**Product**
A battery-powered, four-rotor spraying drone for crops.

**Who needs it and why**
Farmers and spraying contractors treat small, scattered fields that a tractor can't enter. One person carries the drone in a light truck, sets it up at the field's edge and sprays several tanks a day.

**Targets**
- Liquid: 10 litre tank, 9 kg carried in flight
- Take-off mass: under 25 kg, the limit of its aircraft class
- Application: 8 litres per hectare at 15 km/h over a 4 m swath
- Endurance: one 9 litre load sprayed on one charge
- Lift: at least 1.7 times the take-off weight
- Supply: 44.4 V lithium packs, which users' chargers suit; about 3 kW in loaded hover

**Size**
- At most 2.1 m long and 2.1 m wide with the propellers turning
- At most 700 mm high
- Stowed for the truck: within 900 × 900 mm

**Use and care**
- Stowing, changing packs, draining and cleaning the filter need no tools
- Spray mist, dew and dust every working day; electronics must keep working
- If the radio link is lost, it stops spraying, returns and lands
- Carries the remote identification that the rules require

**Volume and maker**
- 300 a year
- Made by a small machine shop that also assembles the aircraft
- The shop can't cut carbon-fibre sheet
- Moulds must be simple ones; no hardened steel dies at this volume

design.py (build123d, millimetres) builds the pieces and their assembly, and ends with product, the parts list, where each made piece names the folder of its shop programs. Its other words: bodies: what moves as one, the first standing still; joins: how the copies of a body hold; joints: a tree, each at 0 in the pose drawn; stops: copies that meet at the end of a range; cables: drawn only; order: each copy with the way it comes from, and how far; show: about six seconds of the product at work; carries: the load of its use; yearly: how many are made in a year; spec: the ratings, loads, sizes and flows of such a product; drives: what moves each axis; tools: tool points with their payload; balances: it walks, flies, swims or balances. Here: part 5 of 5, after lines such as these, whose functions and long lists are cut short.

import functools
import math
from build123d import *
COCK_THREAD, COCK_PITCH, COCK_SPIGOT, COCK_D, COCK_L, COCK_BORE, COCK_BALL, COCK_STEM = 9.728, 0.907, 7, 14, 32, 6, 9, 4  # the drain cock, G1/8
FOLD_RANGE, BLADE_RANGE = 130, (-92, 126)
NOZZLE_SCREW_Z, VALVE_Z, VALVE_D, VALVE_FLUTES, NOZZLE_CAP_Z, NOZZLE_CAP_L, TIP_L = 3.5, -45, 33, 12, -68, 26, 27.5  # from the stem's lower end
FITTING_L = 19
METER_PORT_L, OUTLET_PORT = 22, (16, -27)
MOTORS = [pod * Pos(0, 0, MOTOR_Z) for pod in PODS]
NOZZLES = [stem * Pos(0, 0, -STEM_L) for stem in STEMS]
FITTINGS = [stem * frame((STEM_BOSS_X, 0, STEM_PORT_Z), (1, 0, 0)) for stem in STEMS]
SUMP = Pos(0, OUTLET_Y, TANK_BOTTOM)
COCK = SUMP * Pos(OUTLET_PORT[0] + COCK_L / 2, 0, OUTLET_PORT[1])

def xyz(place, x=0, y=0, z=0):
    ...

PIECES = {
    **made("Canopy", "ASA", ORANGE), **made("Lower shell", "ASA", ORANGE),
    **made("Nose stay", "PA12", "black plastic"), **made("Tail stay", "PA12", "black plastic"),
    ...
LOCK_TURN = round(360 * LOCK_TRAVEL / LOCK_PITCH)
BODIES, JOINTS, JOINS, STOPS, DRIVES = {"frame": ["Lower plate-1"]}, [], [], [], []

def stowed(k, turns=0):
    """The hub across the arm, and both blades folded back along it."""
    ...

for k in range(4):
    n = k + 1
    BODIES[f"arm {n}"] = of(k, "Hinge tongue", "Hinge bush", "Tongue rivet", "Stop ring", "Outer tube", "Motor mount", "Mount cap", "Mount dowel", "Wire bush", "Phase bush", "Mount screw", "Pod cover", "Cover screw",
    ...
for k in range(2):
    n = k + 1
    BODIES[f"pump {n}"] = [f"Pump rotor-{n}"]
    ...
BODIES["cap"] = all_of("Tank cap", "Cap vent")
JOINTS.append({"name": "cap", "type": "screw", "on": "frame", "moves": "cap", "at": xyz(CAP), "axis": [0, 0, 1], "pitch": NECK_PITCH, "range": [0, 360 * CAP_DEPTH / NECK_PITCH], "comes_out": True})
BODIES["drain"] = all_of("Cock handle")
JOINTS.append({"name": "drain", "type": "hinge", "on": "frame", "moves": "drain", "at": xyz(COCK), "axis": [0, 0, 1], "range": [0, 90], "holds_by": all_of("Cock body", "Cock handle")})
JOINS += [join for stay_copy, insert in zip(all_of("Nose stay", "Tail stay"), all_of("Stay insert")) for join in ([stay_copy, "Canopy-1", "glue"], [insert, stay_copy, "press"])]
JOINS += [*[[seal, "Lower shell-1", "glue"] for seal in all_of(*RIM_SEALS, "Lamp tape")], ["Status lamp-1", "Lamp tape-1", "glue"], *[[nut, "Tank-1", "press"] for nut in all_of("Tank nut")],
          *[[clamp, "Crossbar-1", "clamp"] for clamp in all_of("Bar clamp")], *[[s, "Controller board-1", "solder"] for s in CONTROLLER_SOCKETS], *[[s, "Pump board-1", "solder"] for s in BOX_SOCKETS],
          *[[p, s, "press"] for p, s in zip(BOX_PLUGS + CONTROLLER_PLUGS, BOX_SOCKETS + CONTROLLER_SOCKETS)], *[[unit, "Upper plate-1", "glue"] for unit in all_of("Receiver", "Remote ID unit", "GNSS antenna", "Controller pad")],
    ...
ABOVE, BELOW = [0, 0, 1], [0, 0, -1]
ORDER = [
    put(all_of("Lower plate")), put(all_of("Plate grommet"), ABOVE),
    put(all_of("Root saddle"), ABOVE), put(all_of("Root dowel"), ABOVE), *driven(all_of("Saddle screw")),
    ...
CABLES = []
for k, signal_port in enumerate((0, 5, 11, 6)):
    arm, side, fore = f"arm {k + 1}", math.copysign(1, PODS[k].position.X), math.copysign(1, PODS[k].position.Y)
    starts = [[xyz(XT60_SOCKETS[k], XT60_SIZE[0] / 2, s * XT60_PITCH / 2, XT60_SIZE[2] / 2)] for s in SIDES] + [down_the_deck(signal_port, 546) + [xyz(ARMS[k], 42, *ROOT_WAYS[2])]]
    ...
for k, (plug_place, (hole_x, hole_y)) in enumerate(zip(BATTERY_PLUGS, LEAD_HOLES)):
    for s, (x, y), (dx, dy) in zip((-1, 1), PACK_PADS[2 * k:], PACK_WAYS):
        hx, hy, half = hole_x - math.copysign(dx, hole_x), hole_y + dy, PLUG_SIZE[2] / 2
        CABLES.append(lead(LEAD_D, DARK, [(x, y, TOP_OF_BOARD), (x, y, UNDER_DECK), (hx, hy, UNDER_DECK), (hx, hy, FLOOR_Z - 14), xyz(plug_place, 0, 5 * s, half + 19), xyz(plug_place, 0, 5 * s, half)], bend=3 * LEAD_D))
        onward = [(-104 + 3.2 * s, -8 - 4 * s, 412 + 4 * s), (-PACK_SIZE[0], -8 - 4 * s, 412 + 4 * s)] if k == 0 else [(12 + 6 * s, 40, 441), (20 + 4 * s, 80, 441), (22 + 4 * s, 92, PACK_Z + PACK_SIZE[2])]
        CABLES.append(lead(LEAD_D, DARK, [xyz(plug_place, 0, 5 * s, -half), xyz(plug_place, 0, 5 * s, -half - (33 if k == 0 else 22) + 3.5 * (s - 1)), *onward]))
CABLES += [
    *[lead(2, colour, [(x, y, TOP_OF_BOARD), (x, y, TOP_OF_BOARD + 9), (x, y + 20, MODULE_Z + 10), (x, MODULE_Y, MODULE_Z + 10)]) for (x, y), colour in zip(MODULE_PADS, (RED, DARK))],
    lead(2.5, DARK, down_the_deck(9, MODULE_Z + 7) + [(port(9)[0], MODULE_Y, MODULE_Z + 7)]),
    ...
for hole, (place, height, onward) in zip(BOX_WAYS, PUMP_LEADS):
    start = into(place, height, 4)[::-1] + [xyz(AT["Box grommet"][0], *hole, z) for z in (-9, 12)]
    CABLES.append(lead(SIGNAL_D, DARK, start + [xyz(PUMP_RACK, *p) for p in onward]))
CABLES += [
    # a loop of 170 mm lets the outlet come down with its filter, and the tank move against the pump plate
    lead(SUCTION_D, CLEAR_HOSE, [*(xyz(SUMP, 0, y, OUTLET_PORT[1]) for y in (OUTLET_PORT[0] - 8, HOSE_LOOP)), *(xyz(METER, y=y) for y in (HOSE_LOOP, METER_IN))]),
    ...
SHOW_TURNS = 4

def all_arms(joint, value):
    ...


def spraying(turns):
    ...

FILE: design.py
product = {
    "name": "Agricultural spraying quadcopter",
    "yearly": 300,
    "pieces": PIECES,
    "bodies": BODIES,
    "joins": JOINS,
    "joints": JOINTS,
    "stops": STOPS,
    "drives": DRIVES,
    "tools": [{"on": "Tank-1", "at": [0, 0, 320], "payload_kg": 9}],
    "balances": True,  # it flies
    "carries": [{"on": ["Tank-1"], "newtons": 90}],
    "cables": CABLES,
    "order": ORDER,
    "show": [
        {"move": spraying(SHOW_TURNS), "seconds": 3, "steady": True},
        {"move": {**all_arms("lock", LOCK_TURN), **{joint: value for k in range(4) for joint, value in stowed(k, SHOW_TURNS).items()}}, "seconds": 1.2},
        {"move": all_arms("fold", FOLD_RANGE), "seconds": 1.3},
        {"move": all_arms("fold", 0), "seconds": 1},
        {"move": {**all_arms("lock", 0), **{f"blade {k + 1}{letter}": 0 for k in range(4) for letter in "ab"}}, "seconds": 0.8}],
    "spec": {"grams": 15200, "size": [None, None, 620], "volts": 44.4, "watts": 3000,
             "flows": [{"of": "water", "bar": 0.02, "in": [0, 0, 300], "out": xyz(SUMP, 0, OUTLET_PORT[0] - 2, OUTLET_PORT[1]), "bore": 4},
                       {"of": "water", "bar": 0.02, "in": [0, 0, 300], "out": xyz(COCK, COCK_L / 2 - 2), "open": {"drain": 90}, "shut": {"drain": 0}, "bore": 4},
                       {"of": "water", "bar": 3.3, "in": xyz(FITTINGS[0], z=FITTING_L - 2), "out": xyz(NOZZLES[0], z=NOZZLE_CAP_Z - 21), "bore": 2}],
             "loads": [{"on": "Motor mount-1", "newtons": 120, "way": ABOVE, "at": xyz(MOTORS[0])}]},
}
